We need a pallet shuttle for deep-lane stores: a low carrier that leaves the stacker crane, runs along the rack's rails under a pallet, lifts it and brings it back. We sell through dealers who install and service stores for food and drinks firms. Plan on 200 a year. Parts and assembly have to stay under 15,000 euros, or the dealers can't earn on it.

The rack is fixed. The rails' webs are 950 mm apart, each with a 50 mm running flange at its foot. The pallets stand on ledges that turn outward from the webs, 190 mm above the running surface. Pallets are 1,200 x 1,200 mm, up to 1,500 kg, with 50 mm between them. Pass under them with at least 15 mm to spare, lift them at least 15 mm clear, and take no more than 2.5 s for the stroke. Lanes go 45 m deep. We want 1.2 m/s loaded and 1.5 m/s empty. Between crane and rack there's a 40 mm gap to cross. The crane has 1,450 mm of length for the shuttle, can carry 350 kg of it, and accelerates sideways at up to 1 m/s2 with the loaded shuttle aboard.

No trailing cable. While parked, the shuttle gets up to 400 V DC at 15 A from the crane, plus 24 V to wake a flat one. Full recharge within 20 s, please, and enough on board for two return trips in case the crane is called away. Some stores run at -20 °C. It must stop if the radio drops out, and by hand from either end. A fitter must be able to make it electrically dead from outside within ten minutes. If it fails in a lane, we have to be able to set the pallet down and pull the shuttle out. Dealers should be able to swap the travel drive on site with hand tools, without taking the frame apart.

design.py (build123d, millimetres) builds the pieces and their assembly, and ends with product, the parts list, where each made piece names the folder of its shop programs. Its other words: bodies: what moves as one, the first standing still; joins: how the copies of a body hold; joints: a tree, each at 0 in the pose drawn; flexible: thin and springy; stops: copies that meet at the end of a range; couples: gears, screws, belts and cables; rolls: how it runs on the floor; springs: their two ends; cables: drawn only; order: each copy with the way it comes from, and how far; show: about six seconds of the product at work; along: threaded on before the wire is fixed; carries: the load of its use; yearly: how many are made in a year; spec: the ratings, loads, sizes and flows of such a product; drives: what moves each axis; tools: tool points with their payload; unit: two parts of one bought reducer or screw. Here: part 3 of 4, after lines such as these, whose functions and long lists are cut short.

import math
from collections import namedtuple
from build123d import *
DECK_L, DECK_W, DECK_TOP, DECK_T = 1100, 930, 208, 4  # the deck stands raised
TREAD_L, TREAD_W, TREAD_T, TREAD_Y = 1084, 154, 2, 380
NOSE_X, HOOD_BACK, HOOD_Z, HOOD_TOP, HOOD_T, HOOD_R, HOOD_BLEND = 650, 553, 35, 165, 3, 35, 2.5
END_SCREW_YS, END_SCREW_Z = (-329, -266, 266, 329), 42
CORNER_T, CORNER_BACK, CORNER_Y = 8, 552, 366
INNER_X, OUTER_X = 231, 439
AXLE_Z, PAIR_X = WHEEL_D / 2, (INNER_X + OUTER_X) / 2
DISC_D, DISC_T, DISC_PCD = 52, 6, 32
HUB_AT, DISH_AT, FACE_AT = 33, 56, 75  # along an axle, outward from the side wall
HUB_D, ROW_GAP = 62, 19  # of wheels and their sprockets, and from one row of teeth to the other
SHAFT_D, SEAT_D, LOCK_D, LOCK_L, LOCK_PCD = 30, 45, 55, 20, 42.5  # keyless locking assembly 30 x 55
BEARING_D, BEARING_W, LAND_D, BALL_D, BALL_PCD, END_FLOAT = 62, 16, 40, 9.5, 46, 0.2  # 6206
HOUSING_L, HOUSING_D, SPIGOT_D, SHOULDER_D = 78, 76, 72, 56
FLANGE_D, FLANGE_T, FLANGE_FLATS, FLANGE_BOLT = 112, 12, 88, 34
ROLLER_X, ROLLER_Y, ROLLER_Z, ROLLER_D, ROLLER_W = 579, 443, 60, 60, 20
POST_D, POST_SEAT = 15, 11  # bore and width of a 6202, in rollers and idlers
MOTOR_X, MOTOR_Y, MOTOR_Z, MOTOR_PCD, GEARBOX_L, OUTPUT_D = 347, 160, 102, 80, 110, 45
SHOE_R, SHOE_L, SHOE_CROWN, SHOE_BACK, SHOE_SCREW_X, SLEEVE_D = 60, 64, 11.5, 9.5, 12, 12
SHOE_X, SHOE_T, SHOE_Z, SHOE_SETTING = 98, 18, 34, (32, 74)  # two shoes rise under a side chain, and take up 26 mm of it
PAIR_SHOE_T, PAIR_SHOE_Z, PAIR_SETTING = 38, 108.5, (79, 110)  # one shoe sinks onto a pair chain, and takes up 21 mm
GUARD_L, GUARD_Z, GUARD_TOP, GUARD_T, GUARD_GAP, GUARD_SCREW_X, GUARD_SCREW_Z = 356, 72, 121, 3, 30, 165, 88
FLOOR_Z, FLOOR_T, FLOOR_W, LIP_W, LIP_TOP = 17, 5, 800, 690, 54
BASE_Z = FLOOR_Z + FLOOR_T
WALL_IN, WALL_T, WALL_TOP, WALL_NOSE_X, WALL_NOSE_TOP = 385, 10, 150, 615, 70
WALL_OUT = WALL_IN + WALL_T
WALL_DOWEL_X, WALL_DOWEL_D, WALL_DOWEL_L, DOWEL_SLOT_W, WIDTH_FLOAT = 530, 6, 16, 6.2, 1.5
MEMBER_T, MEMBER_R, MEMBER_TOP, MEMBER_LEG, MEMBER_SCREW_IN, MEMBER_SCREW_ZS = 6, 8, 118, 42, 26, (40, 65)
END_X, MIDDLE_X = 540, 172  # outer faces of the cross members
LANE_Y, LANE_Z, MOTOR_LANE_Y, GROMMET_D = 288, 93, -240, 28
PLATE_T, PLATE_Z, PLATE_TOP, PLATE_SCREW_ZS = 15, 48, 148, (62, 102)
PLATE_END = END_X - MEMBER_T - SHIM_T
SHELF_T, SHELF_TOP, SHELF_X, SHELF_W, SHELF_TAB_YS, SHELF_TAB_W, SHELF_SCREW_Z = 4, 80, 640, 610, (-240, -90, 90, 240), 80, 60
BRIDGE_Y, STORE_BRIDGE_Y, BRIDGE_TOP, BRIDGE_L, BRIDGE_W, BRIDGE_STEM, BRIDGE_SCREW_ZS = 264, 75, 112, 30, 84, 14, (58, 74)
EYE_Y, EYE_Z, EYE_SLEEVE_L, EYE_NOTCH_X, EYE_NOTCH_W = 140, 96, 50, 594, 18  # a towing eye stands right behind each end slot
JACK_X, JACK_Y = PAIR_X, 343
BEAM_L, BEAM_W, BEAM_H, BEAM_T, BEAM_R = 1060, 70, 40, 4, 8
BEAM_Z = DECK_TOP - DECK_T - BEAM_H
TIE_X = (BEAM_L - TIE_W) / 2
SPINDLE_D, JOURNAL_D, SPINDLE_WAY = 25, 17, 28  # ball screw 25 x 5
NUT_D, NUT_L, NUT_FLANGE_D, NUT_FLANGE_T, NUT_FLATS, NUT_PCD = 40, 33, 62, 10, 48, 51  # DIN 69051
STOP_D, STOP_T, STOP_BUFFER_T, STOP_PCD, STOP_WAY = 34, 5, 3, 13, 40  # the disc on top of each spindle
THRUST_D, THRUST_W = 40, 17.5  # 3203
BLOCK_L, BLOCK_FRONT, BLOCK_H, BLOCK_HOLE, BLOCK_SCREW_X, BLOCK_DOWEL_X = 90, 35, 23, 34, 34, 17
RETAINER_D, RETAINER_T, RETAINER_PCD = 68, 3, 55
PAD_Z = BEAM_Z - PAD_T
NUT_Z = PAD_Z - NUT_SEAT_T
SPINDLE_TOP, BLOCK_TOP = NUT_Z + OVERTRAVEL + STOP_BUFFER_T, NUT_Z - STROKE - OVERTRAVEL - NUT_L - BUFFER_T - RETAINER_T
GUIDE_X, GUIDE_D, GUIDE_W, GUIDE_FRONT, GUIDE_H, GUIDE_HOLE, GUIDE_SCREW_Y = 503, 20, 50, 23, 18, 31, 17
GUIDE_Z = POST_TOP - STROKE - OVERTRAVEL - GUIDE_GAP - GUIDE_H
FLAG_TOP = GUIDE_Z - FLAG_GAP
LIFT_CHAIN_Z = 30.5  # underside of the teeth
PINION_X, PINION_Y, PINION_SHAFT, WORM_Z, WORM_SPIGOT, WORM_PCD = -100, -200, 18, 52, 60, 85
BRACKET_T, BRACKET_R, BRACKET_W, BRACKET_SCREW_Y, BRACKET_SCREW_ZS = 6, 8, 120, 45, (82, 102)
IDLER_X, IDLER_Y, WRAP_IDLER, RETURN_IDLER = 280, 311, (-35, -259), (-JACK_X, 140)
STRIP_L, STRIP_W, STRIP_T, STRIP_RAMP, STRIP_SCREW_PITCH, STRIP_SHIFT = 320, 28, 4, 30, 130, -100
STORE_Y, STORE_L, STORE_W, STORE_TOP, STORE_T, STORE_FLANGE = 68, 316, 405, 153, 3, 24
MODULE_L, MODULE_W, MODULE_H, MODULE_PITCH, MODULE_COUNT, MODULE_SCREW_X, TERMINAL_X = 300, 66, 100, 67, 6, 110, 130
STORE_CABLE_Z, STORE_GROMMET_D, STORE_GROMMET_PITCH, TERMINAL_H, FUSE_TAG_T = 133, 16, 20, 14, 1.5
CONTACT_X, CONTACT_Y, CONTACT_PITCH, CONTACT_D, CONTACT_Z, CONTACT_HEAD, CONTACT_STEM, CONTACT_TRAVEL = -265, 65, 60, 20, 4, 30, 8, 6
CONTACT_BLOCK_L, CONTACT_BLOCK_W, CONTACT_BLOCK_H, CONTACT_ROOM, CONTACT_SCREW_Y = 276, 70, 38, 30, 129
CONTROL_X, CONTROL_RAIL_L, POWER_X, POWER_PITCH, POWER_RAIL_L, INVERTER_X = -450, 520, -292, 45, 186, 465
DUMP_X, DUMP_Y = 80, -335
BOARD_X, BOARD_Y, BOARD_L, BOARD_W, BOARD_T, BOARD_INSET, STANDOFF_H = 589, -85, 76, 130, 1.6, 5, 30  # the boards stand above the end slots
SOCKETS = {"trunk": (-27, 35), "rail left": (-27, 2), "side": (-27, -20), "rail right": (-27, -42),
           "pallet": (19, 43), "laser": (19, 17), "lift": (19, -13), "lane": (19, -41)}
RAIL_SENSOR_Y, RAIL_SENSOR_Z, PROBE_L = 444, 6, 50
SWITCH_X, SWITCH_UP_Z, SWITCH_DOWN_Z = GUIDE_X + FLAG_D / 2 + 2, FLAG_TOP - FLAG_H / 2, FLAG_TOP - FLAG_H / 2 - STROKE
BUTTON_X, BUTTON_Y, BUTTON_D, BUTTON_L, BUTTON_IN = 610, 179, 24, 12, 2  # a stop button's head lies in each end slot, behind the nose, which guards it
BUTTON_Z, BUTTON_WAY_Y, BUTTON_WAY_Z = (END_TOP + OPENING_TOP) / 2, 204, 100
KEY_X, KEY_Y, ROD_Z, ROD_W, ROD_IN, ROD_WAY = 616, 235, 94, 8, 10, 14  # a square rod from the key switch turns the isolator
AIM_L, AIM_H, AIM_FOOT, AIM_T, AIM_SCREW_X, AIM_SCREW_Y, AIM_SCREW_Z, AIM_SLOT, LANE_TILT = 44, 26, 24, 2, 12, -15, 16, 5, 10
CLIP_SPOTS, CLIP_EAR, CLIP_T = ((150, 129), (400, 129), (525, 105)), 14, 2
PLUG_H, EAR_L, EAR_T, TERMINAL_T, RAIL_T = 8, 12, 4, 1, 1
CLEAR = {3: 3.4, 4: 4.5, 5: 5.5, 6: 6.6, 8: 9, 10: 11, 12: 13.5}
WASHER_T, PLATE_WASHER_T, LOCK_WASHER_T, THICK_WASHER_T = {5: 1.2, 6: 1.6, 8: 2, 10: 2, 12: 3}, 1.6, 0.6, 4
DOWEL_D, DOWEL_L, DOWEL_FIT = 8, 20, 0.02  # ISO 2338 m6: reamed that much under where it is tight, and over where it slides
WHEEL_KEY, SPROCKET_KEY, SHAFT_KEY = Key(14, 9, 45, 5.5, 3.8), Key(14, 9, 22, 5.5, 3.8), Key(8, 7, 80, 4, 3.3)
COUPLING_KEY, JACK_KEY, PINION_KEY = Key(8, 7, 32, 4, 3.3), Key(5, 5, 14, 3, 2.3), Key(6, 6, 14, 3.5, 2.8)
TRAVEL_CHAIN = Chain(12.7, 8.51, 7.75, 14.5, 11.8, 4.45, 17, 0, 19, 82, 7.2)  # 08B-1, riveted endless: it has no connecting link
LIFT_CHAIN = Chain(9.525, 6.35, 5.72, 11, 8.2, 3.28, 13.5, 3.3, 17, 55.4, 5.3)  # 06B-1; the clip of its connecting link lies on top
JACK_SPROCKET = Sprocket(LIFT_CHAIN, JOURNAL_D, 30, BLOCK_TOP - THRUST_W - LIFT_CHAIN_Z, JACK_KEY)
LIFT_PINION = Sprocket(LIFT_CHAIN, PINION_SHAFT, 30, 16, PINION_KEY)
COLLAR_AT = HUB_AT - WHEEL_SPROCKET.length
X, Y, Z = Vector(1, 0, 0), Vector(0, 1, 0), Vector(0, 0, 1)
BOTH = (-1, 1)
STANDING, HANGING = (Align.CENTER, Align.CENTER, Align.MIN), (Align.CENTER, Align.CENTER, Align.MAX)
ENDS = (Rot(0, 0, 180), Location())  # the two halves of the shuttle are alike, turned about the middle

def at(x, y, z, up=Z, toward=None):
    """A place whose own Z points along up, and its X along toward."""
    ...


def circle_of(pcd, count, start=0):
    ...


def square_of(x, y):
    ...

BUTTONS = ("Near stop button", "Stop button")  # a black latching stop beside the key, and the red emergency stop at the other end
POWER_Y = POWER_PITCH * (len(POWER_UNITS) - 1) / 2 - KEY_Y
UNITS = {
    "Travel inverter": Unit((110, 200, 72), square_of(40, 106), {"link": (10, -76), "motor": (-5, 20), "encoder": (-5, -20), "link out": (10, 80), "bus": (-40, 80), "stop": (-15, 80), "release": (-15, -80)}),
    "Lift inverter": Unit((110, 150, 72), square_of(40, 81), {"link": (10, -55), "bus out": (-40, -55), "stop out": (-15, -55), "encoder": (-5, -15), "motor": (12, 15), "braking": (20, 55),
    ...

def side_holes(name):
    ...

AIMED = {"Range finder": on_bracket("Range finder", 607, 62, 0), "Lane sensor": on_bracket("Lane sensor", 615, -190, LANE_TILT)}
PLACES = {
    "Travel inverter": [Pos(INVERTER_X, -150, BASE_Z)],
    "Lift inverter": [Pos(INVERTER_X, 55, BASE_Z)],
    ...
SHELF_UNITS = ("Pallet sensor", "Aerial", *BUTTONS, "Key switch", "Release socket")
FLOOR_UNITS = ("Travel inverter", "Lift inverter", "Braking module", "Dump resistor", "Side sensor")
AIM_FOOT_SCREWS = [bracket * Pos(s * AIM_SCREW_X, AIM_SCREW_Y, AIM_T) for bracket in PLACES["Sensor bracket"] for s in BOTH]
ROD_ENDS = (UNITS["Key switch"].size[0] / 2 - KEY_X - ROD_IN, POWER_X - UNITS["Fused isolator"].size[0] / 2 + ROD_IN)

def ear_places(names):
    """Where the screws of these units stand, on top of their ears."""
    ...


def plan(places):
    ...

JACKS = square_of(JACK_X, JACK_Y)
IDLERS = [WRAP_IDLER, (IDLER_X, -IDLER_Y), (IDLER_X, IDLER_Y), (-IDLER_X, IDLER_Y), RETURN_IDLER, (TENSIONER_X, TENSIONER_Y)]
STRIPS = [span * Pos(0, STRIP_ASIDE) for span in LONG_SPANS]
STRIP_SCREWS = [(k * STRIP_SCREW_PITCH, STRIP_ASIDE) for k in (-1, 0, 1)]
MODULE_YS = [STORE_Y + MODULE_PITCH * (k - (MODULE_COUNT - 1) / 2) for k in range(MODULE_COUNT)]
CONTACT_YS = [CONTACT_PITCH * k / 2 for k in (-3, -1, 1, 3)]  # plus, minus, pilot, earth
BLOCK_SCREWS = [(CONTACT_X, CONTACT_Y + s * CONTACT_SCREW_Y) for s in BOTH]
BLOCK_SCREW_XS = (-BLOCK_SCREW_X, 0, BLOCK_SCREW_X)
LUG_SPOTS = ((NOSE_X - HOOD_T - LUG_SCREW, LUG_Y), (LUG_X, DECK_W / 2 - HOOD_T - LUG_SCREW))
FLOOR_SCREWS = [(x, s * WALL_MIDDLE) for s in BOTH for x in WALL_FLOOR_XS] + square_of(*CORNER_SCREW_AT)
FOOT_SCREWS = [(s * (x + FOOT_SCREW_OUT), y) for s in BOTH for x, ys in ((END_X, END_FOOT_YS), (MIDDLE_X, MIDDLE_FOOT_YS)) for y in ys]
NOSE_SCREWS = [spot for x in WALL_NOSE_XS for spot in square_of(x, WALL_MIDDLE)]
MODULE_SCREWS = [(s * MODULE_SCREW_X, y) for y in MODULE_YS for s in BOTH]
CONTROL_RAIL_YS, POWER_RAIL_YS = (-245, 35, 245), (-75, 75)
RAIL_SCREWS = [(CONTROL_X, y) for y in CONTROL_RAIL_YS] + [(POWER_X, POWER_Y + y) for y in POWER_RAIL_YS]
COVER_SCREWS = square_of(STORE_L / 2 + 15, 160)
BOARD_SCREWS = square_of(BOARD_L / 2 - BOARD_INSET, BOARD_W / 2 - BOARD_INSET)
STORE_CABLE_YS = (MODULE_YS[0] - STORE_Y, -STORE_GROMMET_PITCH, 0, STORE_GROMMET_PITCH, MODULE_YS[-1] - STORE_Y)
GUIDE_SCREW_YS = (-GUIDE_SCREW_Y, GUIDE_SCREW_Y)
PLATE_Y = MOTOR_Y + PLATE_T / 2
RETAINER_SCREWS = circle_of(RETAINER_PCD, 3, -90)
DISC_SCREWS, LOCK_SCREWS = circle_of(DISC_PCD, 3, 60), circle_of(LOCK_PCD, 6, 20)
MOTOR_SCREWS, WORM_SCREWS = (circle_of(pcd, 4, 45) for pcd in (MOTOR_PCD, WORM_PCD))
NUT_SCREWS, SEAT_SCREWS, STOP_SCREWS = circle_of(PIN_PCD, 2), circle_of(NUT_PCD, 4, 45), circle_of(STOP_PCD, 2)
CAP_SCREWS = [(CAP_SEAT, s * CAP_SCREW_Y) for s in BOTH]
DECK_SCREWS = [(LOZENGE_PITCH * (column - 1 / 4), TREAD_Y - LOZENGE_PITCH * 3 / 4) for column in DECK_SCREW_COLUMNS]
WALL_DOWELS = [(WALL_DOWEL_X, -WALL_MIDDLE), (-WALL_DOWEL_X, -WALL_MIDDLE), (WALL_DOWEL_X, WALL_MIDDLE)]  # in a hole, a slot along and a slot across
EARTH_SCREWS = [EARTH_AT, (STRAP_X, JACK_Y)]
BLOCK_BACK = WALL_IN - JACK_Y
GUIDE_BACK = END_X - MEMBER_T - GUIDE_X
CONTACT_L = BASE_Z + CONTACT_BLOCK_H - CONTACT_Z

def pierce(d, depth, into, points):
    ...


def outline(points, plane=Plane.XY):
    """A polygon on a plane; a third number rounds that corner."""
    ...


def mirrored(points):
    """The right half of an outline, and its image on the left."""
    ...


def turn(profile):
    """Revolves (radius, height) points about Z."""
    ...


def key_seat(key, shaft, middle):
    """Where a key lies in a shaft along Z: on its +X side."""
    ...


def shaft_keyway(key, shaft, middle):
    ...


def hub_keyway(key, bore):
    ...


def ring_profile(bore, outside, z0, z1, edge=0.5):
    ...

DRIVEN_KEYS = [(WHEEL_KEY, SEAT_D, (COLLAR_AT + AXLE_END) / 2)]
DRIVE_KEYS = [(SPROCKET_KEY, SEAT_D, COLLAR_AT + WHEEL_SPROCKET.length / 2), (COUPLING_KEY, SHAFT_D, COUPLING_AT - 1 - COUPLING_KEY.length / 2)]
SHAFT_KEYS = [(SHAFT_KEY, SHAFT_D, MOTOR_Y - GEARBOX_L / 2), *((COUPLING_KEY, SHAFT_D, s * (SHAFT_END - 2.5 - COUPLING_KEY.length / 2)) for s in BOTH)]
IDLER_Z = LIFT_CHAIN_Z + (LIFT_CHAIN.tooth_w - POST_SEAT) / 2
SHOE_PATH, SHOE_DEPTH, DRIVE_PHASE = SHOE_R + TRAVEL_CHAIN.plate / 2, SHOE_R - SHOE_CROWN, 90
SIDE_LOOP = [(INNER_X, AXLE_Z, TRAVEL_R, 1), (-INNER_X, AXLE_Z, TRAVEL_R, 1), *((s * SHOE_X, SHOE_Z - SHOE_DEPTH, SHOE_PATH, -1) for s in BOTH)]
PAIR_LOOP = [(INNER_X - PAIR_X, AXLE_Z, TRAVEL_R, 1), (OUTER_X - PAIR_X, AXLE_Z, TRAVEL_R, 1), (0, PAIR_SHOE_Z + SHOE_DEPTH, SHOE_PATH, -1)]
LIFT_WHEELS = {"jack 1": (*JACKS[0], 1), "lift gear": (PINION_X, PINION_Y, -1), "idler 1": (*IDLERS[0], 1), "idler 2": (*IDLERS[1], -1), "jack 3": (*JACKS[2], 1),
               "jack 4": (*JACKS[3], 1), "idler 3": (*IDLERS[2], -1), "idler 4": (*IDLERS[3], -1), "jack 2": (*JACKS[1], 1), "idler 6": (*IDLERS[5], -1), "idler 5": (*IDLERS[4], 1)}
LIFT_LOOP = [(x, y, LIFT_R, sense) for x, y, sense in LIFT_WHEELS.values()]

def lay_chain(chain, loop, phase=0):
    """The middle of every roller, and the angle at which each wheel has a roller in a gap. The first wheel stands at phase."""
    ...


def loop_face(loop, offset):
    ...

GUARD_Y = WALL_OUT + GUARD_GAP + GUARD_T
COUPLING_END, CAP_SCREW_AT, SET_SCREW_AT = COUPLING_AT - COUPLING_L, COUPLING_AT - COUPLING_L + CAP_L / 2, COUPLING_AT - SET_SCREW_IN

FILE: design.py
def make_standoff(d, across, height):
    with BuildPart() as standoff:
        with BuildSketch():
            RegularPolygon(across / 2, 6, major_radius=False)
        extrude(amount=height)
        Cylinder(d / 2, d + 2, align=HANGING)
        pierce(d, 2 * d, -Z, [(0, 0, height)])
    return standoff.part


def mounting_rail(length, screw_ys):
    """EN 60715, 35 x 7.5."""
    with BuildPart() as rail:
        extrude(outline(mirrored([(13.5, 0), (13.5, 6.5), (17.5, 6.5), (17.5, 7.5), (12.5, 7.5), (12.5, RAIL_T)]), Plane.XZ), amount=length / 2, both=True)
        pierce(CLEAR[5], RAIL_T, Z, [(0, y, 0) for y in screw_ys])
    return rail.part


def make_control_rail():
    return mounting_rail(CONTROL_RAIL_L, CONTROL_RAIL_YS)


def make_power_rail():
    return mounting_rail(POWER_RAIL_L, POWER_RAIL_YS)


# ---------------------------------------------------------------- bought units
GEARHEAD_L, SERVO_L, SERVO_W, GEARBOX_RS = 140, 220, 100, (46, 54)
SERVO_PLUGS = {"motor": (72, -33, -290), "encoder": (72, -33, -330)}
WORM_OFFSET, WORM_H, LIFT_SERVO_END = 40, 78, 200
LIFT_SERVO_PLUGS = {"motor": (LIFT_SERVO_END + 16, -WORM_OFFSET - 12, 41), "encoder": (LIFT_SERVO_END + 16, 12 - WORM_OFFSET, 41)}


def make_travel_gearmotor():
    output = (INNER_X - MOTOR_X, MOTOR_Z - AXLE_Z)
    with BuildPart() as motor:
        extrude(loop_face([(*output, GEARBOX_RS[0], 1), (0, 0, GEARBOX_RS[1], 1)], 0), amount=GEARBOX_L, dir=-Z)
        chamfer(motor.edges().filter_by(Plane.XY), 2)
        pierce(OUTPUT_D + 0.2, GEARBOX_L, -Z, [(*output, 0)])
        Cylinder(48, GEARHEAD_L, align=HANGING)
        with BuildSketch(Plane.XY.offset(15 - GEARHEAD_L)):
            RectangleRounded(SERVO_W, SERVO_W, 12)
        extrude(amount=-SERVO_L - 15)
        # cooling grooves along the stator, and the seams of brake and encoder
        with BuildSketch(Plane.XY.offset(-GEARHEAD_L - 15)):
            with PolarLocations(SERVO_W / 2, 4):
                with GridLocations(0, 12, 1, 6):
                    Rectangle(8, 5)
        extrude(amount=-105, mode=Mode.SUBTRACT)
        with BuildSketch(*(Plane.XY.offset(-GEARHEAD_L - z) for z in (0, 132, 205))):
            Rectangle(SERVO_W, SERVO_W)
            RectangleRounded(SERVO_W - 2, SERVO_W - 2, 11, mode=Mode.SUBTRACT)
        extrude(amount=1, mode=Mode.SUBTRACT)
        with Locations(*(at(*spot, up=X) for spot in SERVO_PLUGS.values())):
            Cylinder(12, 26, align=HANGING)
        pierce(10, 20, -Z, [(x, y, 0) for x, y in MOTOR_SCREWS])
    return motor.part


def make_travel_output():
    with BuildPart() as sleeve:
        turn(ring_profile(SHAFT_D, OUTPUT_D, -GEARBOX_L / 2, GEARBOX_L / 2))
        hub_keyway(SHAFT_KEY, SHAFT_D)
    return sleeve.part


def make_lift_gearmotor():
    axis = Plane((0, -WORM_OFFSET, WORM_H / 2), x_dir=Y, z_dir=X)
    with BuildPart() as motor:
        extrude(outline([(-50, -72, 10), (50, -72, 10), (50, 50, 30), (-50, 50, 30)]), amount=WORM_H)
        Cylinder(WORM_SPIGOT / 2, 3, align=HANGING)
        with Locations((0, 0, WORM_H)):
            Cylinder(30, 3, align=STANDING)
        with BuildSketch(axis.offset(50)):
            Circle(30)
        extrude(amount=10)
        with BuildSketch(axis.offset(60)):
            RectangleRounded(80, 80, 10)
        extrude(amount=LIFT_SERVO_END - 60)
        with BuildSketch(axis.offset(72)):
            with PolarLocations(40, 4):
                with GridLocations(0, 11, 1, 5):
                    Rectangle(6, 5)
        extrude(amount=75, mode=Mode.SUBTRACT)
        with Locations(*(at(*spot, up=X) for spot in LIFT_SERVO_PLUGS.values())):
            Cylinder(9, 18, align=HANGING)
        pierce(25.2, 33, Z, [(0, 0, -3)])
        pierce(6, 14, Z, [(x, y, 0) for x, y in WORM_SCREWS])
    return motor.part


def make_lift_output():
    """Z runs downward from the pinion's hub."""
    r, end, top = PINION_SHAFT / 2, LIFT_PINION.length - 0.5, LIFT_CHAIN_Z + LIFT_PINION.length - WORM_Z - 29.9
    with BuildPart() as shaft:
        turn([(0, top), (12.5, top), (12.5, 0), (r, 0), (r, end - 0.5), (r - 0.5, end), (0, end)])
        shaft_keyway(PINION_KEY, PINION_SHAFT, LIFT_PINION.length / 2)
        pierce(8, 17, -Z, [(0, 0, end)])
    return shaft.part


SPINDLE_ENDS = (BLOCK_TOP - THRUST_W - SPINDLE_TOP, JACK_SPROCKET.length - 0.5)


def make_ball_screw():
    """Z runs downward from the sprocket's hub."""
    r, journal, (top, end) = SPINDLE_D / 2, JOURNAL_D / 2, SPINDLE_ENDS
    with BuildPart() as screw:
        turn([(0, top), (r - 1, top), (r, top + 1), (r, -THRUST_W), (journal, -THRUST_W), (journal, end - 0.5), (journal - 0.5, end), (0, end)])
        shaft_keyway(JACK_KEY, JOURNAL_D, JACK_SPROCKET.length / 2)
        pierce(8, 17, -Z, [(0, 0, end)])
        pierce(5, 12, Z, [(x, y, top) for x, y in STOP_SCREWS])
    return screw.part


def make_ball_nut():
    bore, flange, body = SPINDLE_D / 2 + 0.05, NUT_FLANGE_D / 2, NUT_D / 2
    with BuildPart() as nut:
        turn([(bore, 0), (flange - 0.5, 0), (flange, -0.5), (flange, -NUT_FLANGE_T), (body, -NUT_FLANGE_T), (body, 1 - NUT_L), (body - 1, -NUT_L), (bore, -NUT_L)])
        Box(NUT_FLANGE_D + 2, NUT_FLATS, 2 * NUT_L + 2, mode=Mode.INTERSECT)
        pierce(CLEAR[6], NUT_FLANGE_T, -Z, [(x, y, 0) for x, y in SEAT_SCREWS + circle_of(NUT_PCD, 2)])
    return nut.part


def make_capacitor_module():
    with BuildPart() as module:
        Box(MODULE_L, MODULE_W, MODULE_H, align=STANDING)
        fillet(module.edges().filter_by(Axis.Y), 6)
        with Locations(*((x, 0, MODULE_H) for x in (-TERMINAL_X, 0, TERMINAL_X))):
            Box(16, 16, TERMINAL_H, align=STANDING)
        pierce(5, 9, -Z, [(s * TERMINAL_X, 0, MODULE_H + TERMINAL_H) for s in BOTH])
        pierce(6, 10, Z, [(s * MODULE_SCREW_X, 0, 0) for s in BOTH])
    return module.part


def make_probe():
    """An M12 sensor; its face is at Z 0."""
    with BuildPart() as probe:
        turn([(0, 0), (5.5, 0), (6, 0.5), (6, PROBE_L - 10), (5, PROBE_L - 10), (5, PROBE_L), (0, PROBE_L)])
    return probe.part

def make_unit(name):
    """A boxed device with its plugs: on ears, on a bracket, or clipped to a 35 mm rail."""
    (length, width, height), ears, plugs = UNITS[name]
    with BuildPart() as unit:
        with BuildSketch():
            RectangleRounded(length, width, 3)
        extrude(amount=height)
        if ears:
            reach_x, reach_y = (2 * max(abs(ear[k]) for ear in ears) + EAR_L for k in (0, 1))
            with BuildSketch():
                RectangleRounded(reach_x, reach_y, 3)
                with Locations(*ears):
                    Circle(CLEAR[4] / 2, mode=Mode.SUBTRACT)
            extrude(amount=EAR_T)
        elif name in AIMED:
            pierce(4, 8, Y, side_holes(name))
        else:
            foot = mirrored([(length / 2, 0), (length / 2, 3), (18.5, 3), (16.9, 5.8), (16.9, 6.45), (17.55, 6.45), (17.55, 7.5)])
            extrude(outline(foot, Plane.XZ), amount=width / 2, both=True, mode=Mode.SUBTRACT)
        if name.endswith("inverter"):  # cooling fins
            with Locations(*((s * length / 2, 0, z) for s in BOTH for z in range(12, height - 10, 9))):
                Box(14, width, 5, mode=Mode.SUBTRACT)
        windows = {"Range finder": [(at(length / 2, y, height / 2, X), 9) for y in (-11, 11)], "Lane sensor": [(at(length / 2, 0, height / 2, X), 7)],
                   "Pallet sensor": [(Pos(-8, 0, height), 7)], "Side sensor": [(at(x, -width / 2, height / 2, -Y), 6) for x in (0, 12.5)],
                   "Release socket": [(at(length / 2, 0, height / 2, X), 8)]}
        for place, radius in windows.get(name, ()):
            with Locations(place):
                Cylinder(radius, 1.5, align=HANGING, mode=Mode.SUBTRACT)
        if name in BUTTONS:
            with Locations(at(length / 2, 0, BUTTON_Z - SHELF_TOP, X)):
                stem = NOSE_X - BUTTON_IN - BUTTON_L - BUTTON_X - length / 2
                Cylinder(8, stem, align=STANDING)
                with Locations((0, 0, stem)):
                    Cone(BUTTON_D / 2, BUTTON_D / 2 - 1, BUTTON_L, align=STANDING)
            fillet(unit.edges().sort_by(Axis.X)[-1], 3)
        if name == "Key switch":  # barrel, keyhole and a lamp for each half of the store
            with Locations(at(length / 2, -5, ROD_Z - SHELF_TOP, X)):
                Cylinder(9, 10, align=STANDING)
                with Locations((0, 0, 2)):
                    Box(2.5, 9, 8, align=STANDING, mode=Mode.SUBTRACT)
                with Locations(*((16, 5 * s, 0) for s in BOTH)):
                    Cylinder(4, 6, align=STANDING)
        if name == "Fused isolator":  # its drive head
            with Locations((-length / 2, 0, height)):
                Box(20, 20, 12, align=(Align.MIN, Align.CENTER, Align.MIN))
        if name in ("Key switch", "Fused isolator"):
            with Locations(at(-length / 2, 0, ROD_Z - PLACES[name][0].position.Z, X)):
                Box(ROD_W + 0.1, ROD_W + 0.1, ROD_IN, align=STANDING, mode=Mode.SUBTRACT)
        with Locations(*((x, y, height) for x, y in plugs.values())):
            Cylinder(8 if name.endswith(("inverter", "module")) else 5, PLUG_H, align=STANDING)
    return unit.part


# ---------------------------------------------------------------- where every copy stands
def axle_place(x, side, angle=0, z=AXLE_Z, y=WALL_OUT):
    a = math.radians(angle)
    return at(x, side * y, z, side * Y, Vector(math.cos(a), 0, math.sin(a)))


def hanging(x, y, z, angle):
    return at(x, y, z, -Z, X.rotate(Axis.Z, angle))


def spots(places, points, z, up=Z):
    return [place * at(x, y, z, up) for place in places for x, y in points]


def keyed(places, key, shaft, middle):
    return [place * Location(key_seat(key, shaft, middle)) for place in places]


def level(points, z, up=Z):
    return [at(x, y, z, up) for x, y in points]


PHASES = dict(zip(LIFT_WHEELS, lay_chain(LIFT_CHAIN, LIFT_LOOP)[1]))
# Stations 7 and 8 are coupled to the cross shaft; side chains drive 5 and 6, and pair chains the outer ones. Odd ones are on the near side.
STATION_XS = (-OUTER_X, OUTER_X, -INNER_X, INNER_X)
STATION_PHASES = (*lay_chain(TRAVEL_CHAIN, PAIR_LOOP, DRIVE_PHASE)[1][:2], lay_chain(TRAVEL_CHAIN, SIDE_LOOP, DRIVE_PHASE)[1][1], DRIVE_PHASE)
HOUSINGS = [axle_place(x, s) for x in STATION_XS for s in BOTH]
STATIONS = [axle_place(x, s, angle) for x, angle in zip(STATION_XS, STATION_PHASES) for s in BOTH]
STUBS, CROSS = STATIONS[:6], STATIONS[6:]
SHAFT = axle_place(INNER_X, 1, DRIVE_PHASE, y=0)
GEARHEAD = axle_place(MOTOR_X, 1, 0, MOTOR_Z, MOTOR_Y)
WORM = Pos(PINION_X, PINION_Y, WORM_Z)
PINION = hanging(PINION_X, PINION_Y, LIFT_CHAIN_Z + LIFT_PINION.length, PHASES["lift gear"])
SPINDLES = [hanging(x, y, BLOCK_TOP - THRUST_W, PHASES[f"jack {k}"]) for k, (x, y) in enumerate(JACKS, 1)]
BLOCKS = [Location((x, y, BLOCK_TOP), 0 if y > 0 else 180) for x, y in JACKS]
GUIDES = [Location((x, y, GUIDE_Z), 0 if x > 0 else 180) for x, y in square_of(GUIDE_X, JACK_Y)]
MEMBER_SCREWS = [at(t * (x - MEMBER_SCREW_IN), s * (WALL_IN - MEMBER_T), z, -s * Y) for s in BOTH for t in BOTH for x in (MIDDLE_X, END_X) for z in MEMBER_SCREW_ZS]
PLATE_SCREWS = [at(x, PLATE_Y, z, up) for x, up in ((MIDDLE_X - MEMBER_T, -X), (END_X, X)) for z in PLATE_SCREW_ZS]
STOPS = [spindle * at(0, 0, SPINDLE_ENDS[0], -Z) for spindle in SPINDLES]
ROLLERS = square_of(ROLLER_X, ROLLER_Y)
CONTACTS = [(CONTACT_X, CONTACT_Y + y) for y in CONTACT_YS]
# Terminals 1 to 4 are the contacts, 5 earths the floor, and a strap from 6 to 7 earths the lift frame.
TERMINALS = [at(x, y, CONTACT_Z + CONTACT_L, Z, way) for (x, y), way in zip(CONTACTS, (-X, -X, -X, X))] + level(EARTH_SCREWS, BASE_Z) + level(EARTH_SCREWS[1:], BEAM_Z, -Z)
SHOES = [at(t * SHOE_X, s * WALL_OUT, SHOE_Z, s * Y, -s * X) for t in BOTH for s in BOTH]
PAIR_SHOES = [at(t * PAIR_X, s * WALL_OUT, PAIR_SHOE_Z, s * Y, s * X) for t in BOTH for s in BOTH]
SHOE_SCREWS = [(s * SHOE_SCREW_X, 0) for s in BOTH]
BRIDGES = [Pos(0, s * BRIDGE_Y, 0) for s in BOTH] + [ENDS[0] * Pos(0, STORE_BRIDGE_Y, 0)]
EYES = [end * at(END_X, EYE_Y, EYE_Z, X, Z) for end in ENDS]
FUSE = Location((TERMINAL_X, STORE_Y, BASE_Z + STORE_T + MODULE_H + TERMINAL_H), 90)
LUGS = [end * Location((x, s * y, BASE_Z + CORNER_T), s * angle) for end in ENDS for s in BOTH for (x, y), angle in zip(LUG_SPOTS, (0, 90))]
CLIPS = [at(t * x, s * WALL_OUT, z, s * Y, -s * X) for s in BOTH for t in BOTH for x, z in CLIP_SPOTS if x > JACK_X or s != t]
SWITCHES = [ENDS[0] * at(SWITCH_X, -JACK_Y, SWITCH_DOWN_Z, X), at(SWITCH_X, JACK_Y, SWITCH_UP_Z, X)]
BOARDS = [end * Pos(BOARD_X, BOARD_Y, SHELF_TOP + STANDOFF_H) for end in ENDS]
CHAIN_Y = WALL_OUT + COLLAR_AT + TRAVEL_CHAIN.tooth_w / 2
PLACES |= {
    "Deck": [Location()], "Floor": [Location()], "Motor plate": [Location()], "Lift bracket": [WORM],
    **{name: list(ENDS) for name in ("Hood wall", "Hood top", "End plate", "Side wall", "End member", "Middle member", "Sensor shelf")},
    "Tread strip": [end * Pos(0, TREAD_Y, DECK_TOP) for end in ENDS],
    "Deck rib": [Pos(s * INNER_X, 0, 0) for s in BOTH],
    "Lift beam": [end * Pos(0, JACK_Y, BEAM_Z) for end in ENDS],
    "Lift tie": [Location((s * TIE_X, 0, BEAM_Z), 90) for s in BOTH],
    # the toothed washers bite into bare lands, and earth the deck through the lift frame
    "Deck washer": spots(ENDS, DECK_SCREWS, DECK_TOP), "Deck screw": spots(ENDS, DECK_SCREWS, DECK_TOP + LOCK_WASHER_T),
    "Hood lug": LUGS,
    "Hood screw": spots(LUGS, [(0, 0)], -CORNER_T, -Z),
    "End plate screw": [end * at(NOSE_X, y, END_SCREW_Z, X) for end in ENDS for y in END_SCREW_YS],
    "Corner plate": [end * place for end in ENDS for place in (at(0, 0, BASE_Z + CORNER_T, -Z), Pos(0, 0, BASE_Z))],
    # on their washers the member screws end inside the wall, clear of the side chain
    "Member washer": MEMBER_SCREWS, "Member screw": spots(MEMBER_SCREWS, [(0, 0)], WASHER_T[10]),
    "Floor screw": level(FLOOR_SCREWS, FLOOR_Z, -Z), "Foot screw": level(FOOT_SCREWS, FLOOR_Z, -Z),
    "Nose screw": level(NOSE_SCREWS, FLOOR_Z, -Z),
    "Wall dowel": level(WALL_DOWELS, FLOOR_Z + WALL_DOWEL_L, -Z),
    "Eye sleeve": EYES, "Towing eye": spots(EYES, [(0, 0)], EYE_SLEEVE_L),
    "Eye washer": spots(EYES, [(0, 0)], -MEMBER_T, -Z), "Eye screw": spots(EYES, [(0, 0)], -MEMBER_T - WASHER_T[12], -Z),
    "Bearing housing": HOUSINGS,
    "Housing screw": spots(HOUSINGS, square_of(FLANGE_BOLT, FLANGE_BOLT), -WALL_T - FLANGE_T, -Z),
    **{f"Wheel bearing {ring} ring": [place * Pos(0, 0, z) for place in HOUSINGS for z in (-BEARING_W, -HOUSING_L)] for ring in ("inner", "outer")},
    "Bearing spacer": STATIONS, "Tyre": STATIONS, "Driven axle": STUBS, "Wheel": STUBS,
    "Wheel key": keyed(STUBS, *DRIVEN_KEYS[0]),
    "Hub disc": spots(STUBS, [(0, 0)], DISH_AT),
    "Disc screw": spots(STUBS, DISC_SCREWS, DISH_AT + DISC_T),
    "Axle washer": spots(STUBS, [(0, 0)], -HOUSING_L, -Z), "Axle screw": spots(STUBS, [(0, 0)], -HOUSING_L - WASHER_T[12], -Z),
    "Wheel sprocket": spots(STATIONS, [(0, 0)], COLLAR_AT),
    "Drive axle": CROSS, "Sprocket key": keyed(CROSS, *DRIVE_KEYS[0]),
    "Circlip": spots(CROSS, [(0, 0)], -HOUSING_L, -Z) + [SHAFT * at(0, 0, MOTOR_Y - GEARBOX_L, -Z), SHAFT * Pos(0, 0, MOTOR_Y)],
    "Drive wheel": CROSS, "Locking assembly": CROSS, "Locking screw": spots(CROSS, LOCK_SCREWS, DISH_AT),
    "Coupling": CROSS, "Half shell": CROSS, "Shell screw": spots(CROSS, CAP_SCREWS, CAP_SCREW_AT, X),
    "Set screw": spots(CROSS, [(SHAFT_D / 2 - COUPLING_KEY.shaft_depth + COUPLING_KEY.h + 8, 0)], SET_SCREW_AT, X),
    "Cross shaft": [SHAFT], "Shaft key": keyed([SHAFT], *SHAFT_KEYS[0]),
    "Coupling key": keyed(CROSS, *DRIVE_KEYS[1]) + [key for seat in SHAFT_KEYS[1:] for key in keyed([SHAFT], *seat)],
    "Travel gearmotor": [GEARHEAD], "Travel output": [SHAFT * Pos(0, 0, MOTOR_Y - GEARBOX_L / 2)],
    "Gearmotor washer": spots([GEARHEAD], MOTOR_SCREWS, PLATE_T), "Gearmotor bolt": spots([GEARHEAD], MOTOR_SCREWS, PLATE_T + WASHER_T[10]),
    "Plate shim": [at(PLATE_END, PLATE_Y, 0, X)], "Plate washer": PLATE_SCREWS, "Plate screw": spots(PLATE_SCREWS, [(0, 0)], PLATE_WASHER_T),
    "Side chain": [at(0, s * CHAIN_Y, 0, -Y) for s in BOTH],
    "Pair chain": [at(t * PAIR_X, s * (CHAIN_Y + ROW_GAP), 0, -Y) for t in BOTH for s in BOTH],
    "Tension shoe": SHOES, "Shoe sleeve": spots(SHOES, SHOE_SCREWS, 0), "Shoe screw": spots(SHOES, SHOE_SCREWS, SHOE_T + WASHER_T[6]),
    "Pair shoe": PAIR_SHOES, "Pair sleeve": spots(PAIR_SHOES, SHOE_SCREWS, 0), "Pair screw": spots(PAIR_SHOES, SHOE_SCREWS, PAIR_SHOE_T + WASHER_T[6]),
    "Shoe washer": spots(SHOES, SHOE_SCREWS, SHOE_T) + spots(PAIR_SHOES, SHOE_SCREWS, PAIR_SHOE_T), "Nut plate": spots(SHOES + PAIR_SHOES, [(0, 0)], -WALL_T, -Z),
    "Chain guard": list(ENDS),
    **{name: [at(t * GUARD_SCREW_X, s * y, GUARD_SCREW_Z, s * Y) for s in BOTH for t in BOTH] for name, y in (("Guard spacer", WALL_OUT), ("Guard screw", GUARD_Y))},
    "Roller post": level(ROLLERS, BASE_Z + CORNER_T), "Guide roller": level(ROLLERS, ROLLER_Z), "Roller hub": level(ROLLERS, ROLLER_Z),
    "Roller washer": level(ROLLERS, ROLLER_Z + POST_SEAT) + level(ROLLERS, BASE_Z, -Z),
    "Roller bolt": level(ROLLERS, BASE_Z - THICK_WASHER_T, -Z), "Roller nut": level(ROLLERS, ROLLER_Z + POST_SEAT + THICK_WASHER_T),
    "Jack block": BLOCKS, "Bearing retainer": BLOCKS,
    "Retainer screw": spots(BLOCKS, RETAINER_SCREWS, RETAINER_T),
    "Jack screw": spots(BLOCKS, [(x, BLOCK_BACK + WALL_T) for x in BLOCK_SCREW_XS], -BLOCK_H / 2, Y),
    "Jack dowel": spots(BLOCKS, [(s * BLOCK_DOWEL_X, BLOCK_BACK - DOWEL_L / 2) for s in BOTH], -BLOCK_H / 2, Y),
    **{f"Jack bearing {ring} ring": level(JACKS, BLOCK_TOP - THRUST_W) for ring in ("inner", "outer")},
    "Ball screw": SPINDLES, "Jack sprocket": SPINDLES, "Ball nut": level(JACKS, NUT_Z), "Nut seat": level(JACKS, NUT_Z), "Nut pad": level(JACKS, PAD_Z),
    "Seat screw": spots(level(JACKS, NUT_Z), SEAT_SCREWS, -NUT_FLANGE_T, -Z),
    "Stop disc": STOPS, "Stop screw": spots(STOPS, STOP_SCREWS, STOP_T), "Stop buffer": spots(STOPS, [(0, 0)], 0, -Z),
    "Buffer": spots(BLOCKS, [(0, 0)], RETAINER_T),
    "Jack key": keyed(SPINDLES, JACK_KEY, JOURNAL_D, JACK_SPROCKET.length / 2),
    "Nut screw": spots(level(JACKS, BEAM_Z), NUT_SCREWS, BEAM_T),
    "Sprocket washer": level(JACKS + [(PINION_X, PINION_Y)], LIFT_CHAIN_Z, -Z),
    "Sprocket screw": level(JACKS + [(PINION_X, PINION_Y)], LIFT_CHAIN_Z - WASHER_T[8], -Z),
    "Lift gearmotor": [WORM], "Lift output": [PINION], "Lift pinion": [PINION],
    "Pinion key": keyed([PINION], PINION_KEY, PINION_SHAFT, LIFT_PINION.length / 2),
    "Worm screw": spots([WORM], WORM_SCREWS, -BRACKET_T, -Z),
    "Bracket screw": [at(-MIDDLE_X, PINION_Y + s * BRACKET_SCREW_Y, z, -X) for s in BOTH for z in BRACKET_SCREW_ZS],
    "Idler post": level(IDLERS, BASE_Z), "Idler hub": level(IDLERS, IDLER_Z),
    "Idler": [Location((x, y, IDLER_Z), PHASES[f"idler {k}"]) for k, (x, y) in enumerate(IDLERS, 1)],
    "Idler washer": level(IDLERS, IDLER_Z + POST_SEAT) + level(IDLERS[:-1], FLOOR_Z, -Z),
    "Idler screw": level(IDLERS[:-1], FLOOR_Z - WASHER_T[8], -Z), "Idler nut": level(IDLERS, IDLER_Z + POST_SEAT + WASHER_T[8]),
    "Tensioner bolt": level(IDLERS[-1:], FLOOR_Z, -Z),  # its square neck keys in the floor's slot, so the nut is tightened from above alone
    "Chain strip": STRIPS, "Strip screw": spots(STRIPS, STRIP_SCREWS, STRIP_T),
    "Lift chain": [Pos(0, 0, LIFT_CHAIN_Z + LIFT_CHAIN.tooth_w / 2)],
    "Guide block": GUIDES, **{name: spots(GUIDES, [(0, 0)], GUIDE_H / 2) for name in ("Guide bush", "Guide ball")},
    "Guide post": level(plan(GUIDES), FLAG_TOP), "Post seat": level(plan(GUIDES), BEAM_Z, -Z),
    "Guide screw": [place * at(GUIDE_BACK + MEMBER_T, y, GUIDE_H / 2, X) for place in GUIDES for y in GUIDE_SCREW_YS],
    "Post washer": level(plan(GUIDES), BEAM_Z + BEAM_T), "Post screw": level(plan(GUIDES), BEAM_Z + BEAM_T + WASHER_T[10]),
    "Store tray": [Pos(0, STORE_Y, 0)], "Store cover": [Pos(0, STORE_Y, 0)],
    "Capacitor module": [Location((0, y, BASE_Z + STORE_T), 180 * k) for k, y in enumerate(MODULE_YS)],
    "Module screw": level(MODULE_SCREWS, FLOOR_Z, -Z),
    "Store fuse": [FUSE], "Fuse screw": spots([FUSE], circle_of(MODULE_PITCH, 2), FUSE_TAG_T),
    "Cover screw": spots([Pos(0, STORE_Y, 0)], COVER_SCREWS, STORE_TOP + STORE_T),
    "Clinch nut": spots([Pos(0, STORE_Y, 0)], COVER_SCREWS, STORE_TOP - STORE_T, -Z),
    "Cable bridge": BRIDGES,
    "Bridge screw": [bridge * at(MIDDLE_X - MEMBER_T, 0, z, -X) for bridge in BRIDGES for z in BRIDGE_SCREW_ZS],
    "Store grommet": [at(-STORE_L / 2, STORE_Y + y, STORE_CABLE_Z, -X) for y in STORE_CABLE_YS],
    "Grommet": [at(t * x, s * LANE_Y, LANE_Z, t * X) for t in BOTH for x in (MIDDLE_X, END_X) for s in BOTH]
    + [at(MIDDLE_X, MOTOR_LANE_Y, LANE_Z, X), at(-END_X, -BUTTON_WAY_Y, BUTTON_WAY_Z, -X)],
    "Contact block": [Pos(CONTACT_X, CONTACT_Y, BASE_Z)], "Contact pin": level(CONTACTS, CONTACT_Z), "Contact spring": level(CONTACTS, CONTACT_Z + CONTACT_HEAD),
    "Block washer": level(BLOCK_SCREWS, BASE_Z + CONTACT_BLOCK_H), "Block screw": level(BLOCK_SCREWS, BASE_Z + CONTACT_BLOCK_H + WASHER_T[5]),
    "Cable lug": TERMINALS, "Lock washer": spots(TERMINALS, [(0, 0)], TERMINAL_T), "Lug screw": spots(TERMINALS, [(0, 0)], TERMINAL_T + LOCK_WASHER_T),
    "Control rail": [Pos(CONTROL_X, 0, BASE_Z)], "Power rail": [Pos(POWER_X, POWER_Y, BASE_Z)], "Rail screw": level(RAIL_SCREWS, BASE_Z + RAIL_T),
    "Unit screw": ear_places(FLOOR_UNITS + SHELF_UNITS),
    "Aiming screw": [sensor * at(*hole, -Y) * Pos(0, 0, AIM_T) for name in AIMED for sensor in PLACES[name] for hole in side_holes(name)] + AIM_FOOT_SCREWS,
    "Switch rod": [at(ROD_ENDS[1], -KEY_Y, ROD_Z, -X)],
    "Shelf screw": [end * at(END_X + SHELF_T, y, SHELF_SCREW_Z, X) for end in ENDS for y in SHELF_TAB_YS],
    "Sensor board": BOARDS, "Standoff": spots(BOARDS, BOARD_SCREWS, -STANDOFF_H), "Board screw": spots(BOARDS, BOARD_SCREWS, BOARD_T),
    "Rail sensor": level(square_of(JACK_X, RAIL_SENSOR_Y), RAIL_SENSOR_Z), "Lift switch": SWITCHES,
    "Sensor nut": level(square_of(JACK_X, RAIL_SENSOR_Y), BASE_Z) + spots(SWITCHES, [(0, 0)], END_X - SWITCH_X),
    "Cable clip": CLIPS, "Clip screw": spots(CLIPS, [(0, CLIP_EAR)], CLIP_T),
}


def placed(name, piece):
    return [place * piece for place in PLACES[name]]


# ---------------------------------------------------------------- harness
# Ties hold the cables beside each grommet and on the bridges; they are not drawn
BRIDGE_FOOT, ON_BRIDGE = INNER_X - BRIDGE_L / 2 - 4, BRIDGE_TOP + 3
INNER, OUTER, LOWER, UPPER = LANE_Y - 4.5, LANE_Y + 4.5, LANE_Z - 4.5, LANE_Z + 4.5  # four cables in a grommet


def plug(name, which, copy=0):
    unit = UNITS[name]
    return (PLACES[name][copy] * Pos(*unit.plugs[which], unit.size[2] + PLUG_H)).position


def cable(d, colour, *corners, start="frame"):
    """A cable along straight runs, with a bend of some three and a half diameters at each corner."""
    corners = [Vector(c) for c in corners]
    ways = [(b - a).normalized() for a, b in zip(corners, corners[1:])]
    points = [(corners[0], ways[0])]
    for corner, into, out in zip(corners[1:], ways, ways[1:]):
        half, radius = math.radians(into.get_angle(out)) / 2, 3.4 * d
        crown = corner + (out - into).normalized() * radius * (1 / math.cos(half) - 1)
        for point, way in ((corner - into * radius * math.tan(half), into), (crown, (into + out).normalized()), (corner + out * radius * math.tan(half), out)):
            if (point - points[-1][0]).dot(way) > 1:
                points.append((point, way))
    points.append((corners[-1], ways[-1]))
    through = [["frame" if k else start, [round(v, 2) for v in point], [round(v, 3) for v in way]] for k, (point, way) in enumerate(points)]
    return {"d": d, "finish": f"{colour} rubber", "through": through}


def over(point, z):
    return Vector(point.X, point.Y, z)


def hop(d, colour, a, b, z):
    return cable(d, colour, a, over(a, z), over(b, z), b)


def socket(which, copy):
    return (BOARDS[copy] * Pos(*SOCKETS[which], BOARD_T + 2)).position


def discharge_cables():
    """Each half of the store has leads, a resistor and a lamp of its own, which do not pass the fuse."""
    cables, above = [], STORE_CABLE_Z + 10
    for half, copy, y, way, x, tied, lane in (("upper", 0, MODULE_YS[2], STORE_Y - STORE_GROMMET_PITCH, -180, -8, -3.5), ("lower", 1, MODULE_YS[3], STORE_Y, -187, 8, 3.5)):
        middle, dump, resistor = plug("Fused isolator", f"{half} middle"), plug("Fused isolator", f"{half} resistor"), plug("Dump resistor", "in", copy)
        tied, lane = tied - STORE_BRIDGE_Y, lane - LANE_Y
        cables += [
            cable(4, "white", (TERMINAL_X - 8, y, STORE_CABLE_Z), (100, y, STORE_CABLE_Z), (40, way, above), (-40, way, above), (-100, way, STORE_CABLE_Z), (x, way, STORE_CABLE_Z),
                  (x, tied, ON_BRIDGE + 3), (-BRIDGE_FOOT, tied, ON_BRIDGE), (middle.X, tied, ON_BRIDGE), (middle.X, -150, 120), over(middle, 120), middle),
            cable(5, "orange", dump, over(dump, 121), (dump.X, lane, 121), (-205, lane, 99), (min(resistor.X, -DUMP_X), lane, 99), over(resistor, 99), resistor)]
    lamp, key = plug("Fused isolator", "lamp"), plug("Key switch", "lamp")
    return cables + [cable(5, "orange", lamp, over(lamp, 119), (-345, lamp.Y, 119), (-380, -OUTER, LOWER), (-572, -OUTER, LOWER), (-572, -OUTER, 146), over(key, 146), key)]


def power_cables():
    lugs = [(place * Pos(20, 0, 4)).position for place in PLACES["Cable lug"]]
    plus, minus, pilot_in = plug("Charge contactor", "plus"), plug("Charge contactor", "minus"), plug("Converter", "pilot")
    first, last = (Vector(-TERMINAL_X - 8, y, STORE_CABLE_Z) for y in (MODULE_YS[0], MODULE_YS[-1]))
    store_plus, store_minus = plug("Fused isolator", "plus"), plug("Fused isolator", "minus")
    main, link = plug("Main contactor", "out"), plug("Travel inverter", "link")
    lane, tied, earth = -LANE_Y - 2, 25 - STORE_BRIDGE_Y, -207
    cables = [
        *(cable(5, colour, lug, (end.X, lug.Y, lug.Z), (end.X, lug.Y, 120), over(end, 120), end, start=f"contact {k}")
          for k, colour, lug, end in ((1, "red", lugs[0], plus), (2, "blue", lugs[1], minus))),
        cable(5, "grey", lugs[2], (minus.X, lugs[2].Y, lugs[2].Z), (minus.X, lugs[2].Y, 132), over(pilot_in, 132), pilot_in, start="contact 3"),
        cable(5, "green", lugs[3], (earth, lugs[3].Y, lugs[3].Z), (earth, 182, lugs[3].Z), (earth, 208, lugs[4].Z), (earth, lugs[4].Y, lugs[4].Z), lugs[4], start="contact 4"),
        {"d": 5, "finish": "green rubber", "through": [["frame", list(lugs[5]), [1, 0, 0]], ["deck", list(lugs[6]), [-1, 0, 0]]]},
        # the store's leads are tied down on their bridge, 25 mm under the lowest that the deck's rib comes
        cable(5, "red", first, (-180, first.Y, STORE_CABLE_Z), (-205, first.Y, ON_BRIDGE), (store_plus.X, first.Y, ON_BRIDGE), (store_plus.X, -150, 120), over(store_plus, 120), store_plus),
        cable(5, "blue", last, (-195, last.Y, STORE_CABLE_Z), (-195, last.Y - 80, ON_BRIDGE), (-195, tied, ON_BRIDGE), (store_minus.X, tied, ON_BRIDGE),
              (store_minus.X, -150, 120), over(store_minus, 120), store_minus),
        hop(5, "orange", plug("Fused isolator", "converter"), plug("Converter", "in"), 120),
        cable(9, "orange", main, over(main, 134), (main.X, -262, 134), (-270, lane, LOWER), (0, lane, LOWER), (100, lane, UPPER), (MIDDLE_X + 16, lane, UPPER),
              (BRIDGE_FOOT, lane, ON_BRIDGE + 3), (link.X - 70, lane, ON_BRIDGE + 3), (link.X, lane, 136), over(link, 136), link),
        hop(9, "orange", plug("Travel inverter", "link out"), plug("Lift inverter", "link"), 136)]
    for pole, colour in (("plus", "red"), ("minus", "blue")):
        cables += [hop(5, colour, plug("Charge contactor", f"out {pole}"), plug("Charge diodes", pole), 120),
                   hop(5, colour, plug("Charge diodes", f"out {pole}"), plug("Fused isolator", f"charge {pole}"), 132),
                   hop(5, colour, plug("Fused isolator", f"out {pole}"), plug("Main contactor", pole), 120)]
    for k, (a, b) in enumerate(zip(MODULE_YS, MODULE_YS[1:])):
        x = TERMINAL_X if k % 2 == 0 else -TERMINAL_X
        cables.append(cable(4, "grey", (0, a + 8, STORE_CABLE_Z), (0, b - 8, STORE_CABLE_Z)))
        if not a < STORE_Y < b:  # the middle link is the fuse
            cables.append(cable(6, "orange", (x, a + 8, STORE_CABLE_Z), (x, b - 8, STORE_CABLE_Z)))
    return cables


def motor_cables():
    cables = [hop(9, "orange", plug("Lift inverter", "braking"), plug("Braking module", "in"), 136)]
    for which, d, colour, s in (("motor", 9, "orange", -1), ("encoder", 7, "green", 1)):
        start, end = (GEARHEAD * Pos(SERVO_PLUGS[which])).position, plug("Travel inverter", which)
        cables.append(cable(d, colour, start, over(end, start.Z), end))
        start, end = (WORM * Pos(LIFT_SERVO_PLUGS[which])).position, plug("Lift inverter", which)
        y, aside = MOTOR_LANE_Y + 5 * s, -264 + 6 * s
        cables.append(cable(d, colour, start, start + 12 * X, (MIDDLE_X - 16, y, LANE_Z), (MIDDLE_X + 14, y, LANE_Z), (BRIDGE_FOOT - 2, y, ON_BRIDGE + 3), (300, aside, ON_BRIDGE + 3),
                            (380, aside, 150), (end.X, aside, 150), over(end, 150), end))
    return cables

def control_cables():
    def far_lane(start, y, z, rise):
        """From the control rail along the far side, over the coupling."""
        top = z + ON_BRIDGE + 1 - LOWER
        return [start, over(start, rise), (start.X, y, rise), (-330, y, rise), (-260, y, z), (MIDDLE_X + 8, y, z), (BRIDGE_FOOT, y, top), (380, y, top)]

    def to_inverter(start, z, rise, end, top):
        *lane, (_, _, high) = far_lane(start, INNER, z, rise)
        return cable(6, "purple", *lane, (end.X, INNER, high), (end.X, 215, top), over(end, top), end)

    def to_board(copy):
        end, s = socket("trunk", copy), 2 * copy - 1
        return [(end.X, s * OUTER, UPPER), (end.X, s * 215, 136), over(end, 136), end]

    def from_socket(copy):
        start, s = plug("Release socket", "out", copy), 2 * copy - 1
        return [start, over(start, 134), (s * 585, -s * LANE_Y, 134), (s * 585, -s * LANE_Y, LANE_Z)]

    coil, main = plug("Safety relay", "contactor"), plug("Main contactor", "coil")
    monitor, button, aerial = plug("Capacitor monitor", "store"), plug("Stop button", "out"), plug("Aerial", "in")
    radio, near = plug("Radio", "aerial"), plug("Controller", "near board")
    relay, inverter = plug("Safety relay", "release"), plug("Travel inverter", "release")
    near_button, near_input, cells = plug("Near stop button", "out"), plug("Safety relay", "near button"), STORE_Y + STORE_GROMMET_PITCH
    return [
        hop(5, "grey", plug("Converter", "out"), plug("Controller", "supply"), 120),
        hop(5, "grey", plug("Controller", "radio"), plug("Radio", "bus"), 120),
        hop(5, "grey", plug("Controller", "safety"), plug("Safety relay", "bus"), 120),
        hop(5, "grey", plug("Controller", "monitor"), plug("Capacitor monitor", "bus"), 120),
        hop(5, "grey", plug("Controller", "charge"), plug("Charge diodes", "sense"), 120),
        cable(5, "yellow", coil, over(coil, 145), (-366, coil.Y, 145), (-366, main.Y, 145), over(main, 145), main),
        hop(5, "yellow", plug("Safety relay", "permit"), plug("Capacitor monitor", "permit"), 120),
        hop(5, "yellow", plug("Capacitor monitor", "contactor"), plug("Charge contactor", "coil"), 120),
        cable(4, "grey", monitor, over(monitor, ON_BRIDGE), (-290, STORE_Y, ON_BRIDGE), (-250, cells, ON_BRIDGE), (-215, cells, ON_BRIDGE), (-195, cells, STORE_CABLE_Z), (-100, cells, STORE_CABLE_Z),
              (-50, MODULE_YS[3], STORE_CABLE_Z), (-8, MODULE_YS[3], STORE_CABLE_Z)),
        to_inverter(plug("Controller", "inverters"), UPPER, 131, plug("Lift inverter", "bus"), 130),
        to_inverter(plug("Safety relay", "inverters"), LOWER, 122, plug("Lift inverter", "stop"), 130),
        hop(6, "purple", plug("Lift inverter", "bus out"), plug("Travel inverter", "bus"), 126),
        hop(6, "purple", plug("Lift inverter", "stop out"), plug("Travel inverter", "stop"), 126),
        cable(6, "grey", *far_lane(plug("Controller", "far board"), OUTER, UPPER, 131), (470, OUTER, UPPER), *to_board(1)),
        cable(6, "grey", near, over(near, 140), (near.X, -235, 140), (near.X, -OUTER, UPPER), *to_board(0)),
        cable(5, "yellow", *far_lane(plug("Safety relay", "button"), OUTER, LOWER, 122), (470, OUTER, LOWER), (button.X - 10, OUTER, LOWER),
              (button.X - 10, OUTER, 138), over(button, 138), button),
        cable(5, "yellow", near_button, over(near_button, 138), *((x, -BUTTON_WAY_Y, z) for x, z in ((-574, 138), (-574, BUTTON_WAY_Z), (-493, BUTTON_WAY_Z), (-493, 150))),
              over(near_input, 150), near_input),
        cable(4, "black", radio, over(radio, 124), (radio.X, -245, 124), (radio.X, -INNER, LOWER), (-572, -INNER, LOWER), (-572, -INNER, 128), over(aerial, 128), aerial),
        cable(5, "brown", *from_socket(0), (relay.X, LANE_Y, LANE_Z), (relay.X, 240, 120), over(relay, 120), relay),
        cable(5, "brown", *from_socket(1), (inverter.X, -LANE_Y, LANE_Z), (inverter.X, -258, 120), over(inverter, 120), inverter)]


def sensor_cables(copy):
    """The seven sensors of one half, to the board under its hood."""
    def here(x, y, z):
        return (ENDS[copy] * Pos(x, y, z)).position

    def along_wall(s, offset):
        """Above the chains, then down under the deck's apron."""
        return [here(460, s * lane, high + offset), here(510, s * lane, low + offset), here(row, s * lane, low + offset)]

    lane, row = WALL_OUT + 5, BOARD_X + SOCKETS["side"][0]
    side, switch, end = plug("Side sensor", "out", copy), (SWITCHES[copy] * Pos(0, 0, PROBE_L)).position, socket("lift", copy)
    (_, high), _, (_, low) = CLIP_SPOTS
    cables = [hop(4, "black", plug(name, "out", copy), socket(which, copy), z) for name, which, z in (("Pallet sensor", "pallet", 130), ("Range finder", "laser", 140), ("Lane sensor", "lane", 130))]
    cables.append(cable(4, "black", switch, (end.X + (18 if copy else -18), switch.Y, switch.Z), (end.X + (18 if copy else -18), switch.Y, 150), over(end, 150), end))
    for s, which, z in ((1, "rail left", 146), (-1, "rail right", 130)):
        end = socket(which, copy)
        cables.append(cable(4, "black", here(JACK_X, s * RAIL_SENSOR_Y, RAIL_SENSOR_Z + PROBE_L), here(JACK_X, s * RAIL_SENSOR_Y, high - 3), here(JACK_X, s * lane, high - 3),
                            *along_wall(s, -3), here(row, s * 330, z), over(end, z), end))
    end, foot = socket("side", copy), (ENDS[copy] * Pos(side)).position
    cables.append(cable(4, "black", side, over(side, high + 3), here(foot.X, -lane, high + 3), *along_wall(-1, 3), here(row, -340, 142), over(end, 142), end))
    return cables


# ---------------------------------------------------------------- names of copies, and steps of assembly
TERMINAL = ("Cable lug", "Lock washer", "Lug screw")


def named(name, *numbers):
    return [f"{name}-{n}" for n in numbers or range(1, len(PLACES[name]) + 1)]


def every(*names):
    return [copy for name in names for copy in named(name)]


def share(name, k, of):
    """The copies that belong to the k-th of several like units."""
    n = len(PLACES[name]) // of
    return named(name)[(k - 1) * n:k * n]


def put(copies, *moves):
    if len(moves) == 1:
        return {"put": copies, "from": list(moves[0].normalized()), "travel": moves[0].length}
    return {"put": copies, "path": [list(move) for move in moves]} if moves else {"put": copies}


def fit(copies, travel=40):
    """Each copy comes along its own Z, as a screw does; those that come the same way share a step."""
    steps = {}
    for copy in copies:
        name, _, n = copy.rpartition("-")
        steps.setdefault(tuple(round(v, 4) + 0 for v in Plane(PLACES[name][int(n) - 1]).z_dir), []).append(copy)
    return [put(same, Vector(way) * travel) for way, same in steps.items()]


def group(name, *steps):
    return {"group": name, "steps": list(steps)}


def bearing(kind, k):
    return named(f"{kind} bearing inner ring", k) + named(f"{kind} bearing outer ring", k)


def outward(k):
    return Y if k % 2 == 0 else -Y


def axle_name(k):
    return f"Driven axle-{k}" if k <= 6 else f"Drive axle-{k - 6}"


def rim_name(k):
    return f"Wheel-{k}" if k <= 6 else f"Drive wheel-{k - 6}"


def axle_group(k):
    """Built up on the bench, so that the press bears on inner rings only."""
    inward = -outward(k)
    ends = ([*fit(named("Axle washer", k), 10), *fit(named("Axle screw", k), 30), *fit(named("Wheel key", k), 15)] if k <= 6 else
            [put(named("Circlip", k - 6), 90 * inward), *fit(named("Coupling key", k - 6) + named("Sprocket key", k - 6), 15)])
    return group(f"axle {k}", put([axle_name(k)]), put(bearing("Wheel", 2 * k - 1), 170 * inward), put(named("Bearing spacer", k), 160 * inward),
                 put(named("Bearing housing", k), 170 * inward), put(bearing("Wheel", 2 * k), 110 * inward), *ends)


def frame_steps():
    steps = [put(named("Side wall", 1)), put(every("End member", "Middle member"), 50 * Y), put(named("Side wall", 2), 50 * Y),
             *fit(named("Member washer"), 10), *fit(named("Member screw"), 25), put(named("Corner plate"), -30 * Z), put(named("Floor"), -60 * Z), *fit(named("Wall dowel"), 20),
             *fit(every("Floor screw", "Foot screw", "Nose screw"), 30)]
    for k in range(1, 9):
        steps += [axle_group(k), put([f"@axle {k}"], -70 * outward(k), 200 * Z), put(share("Housing screw", k, 8), -80 * outward(k), 200 * Z)]
    return steps


def idler_steps(k):
    y = IDLERS[k - 1][1]
    under_block = [-math.copysign(45, y) * Y] if abs(y) == IDLER_Y else []
    return [group(f"idler {k}", put(named("Idler post", k)), put(named("Idler hub", k) + named("Idler", k), 20 * Z)), put([f"@idler {k}"], *under_block, 150 * Z)]


def lift_steps():
    steps = []
    for k in range(1, 5):
        radial = Plane(SPINDLES[k - 1]).x_dir
        steps += [group(f"spindle {k}", put(named("Ball screw", k) + named("Ball nut", k)), *fit(named("Nut seat", k), 20), *fit(share("Seat screw", k, 4), 30),
                        put(named("Stop buffer", k), 20 * Z), *fit(named("Stop disc", k), 20), *fit(share("Stop screw", k, 4), 20)),
                  group(f"jack {k}", put(named("Jack block", k)), *fit(share("Jack dowel", k, 4), 15), put(bearing("Jack", k), 25 * Z), *fit(named("Bearing retainer", k), 10),
                        *fit(share("Retainer screw", k, 4), 20), *fit(named("Buffer", k), 10), put([f"@spindle {k}"], 60 * Z), put(named("Jack key", k), 4 * radial, -30 * Z),
                        *fit(named("Jack sprocket", k), 30), *fit(named("Sprocket washer", k), 10), *fit(named("Sprocket screw", k), 20)),
                  put([f"@jack {k}"], -12 * outward(k), 200 * Z)]
    return steps + [
        *fit(named("Jack screw"), 25), *fit(named("Lift switch"), 30), *fit(named("Sensor nut", 5, 6), 45),
        *(step for k in range(1, len(IDLERS) + 1) for step in idler_steps(k)), *fit(named("Idler washer"), 10),
        *fit(every("Idler screw", "Tensioner bolt"), 40), *fit(named("Idler nut"), 20), *fit(named("Chain strip"), 150), *fit(named("Strip screw"), 150)]


def end_steps():
    return [*fit(named("Grommet"), 20), *fit(named("Sensor shelf"), 120), *fit(named("Shelf screw"), 120),
            *fit(every("Eye sleeve", "Eye washer"), 20), *fit(named("Towing eye"), 60), *fit(named("Eye screw"), 80)]
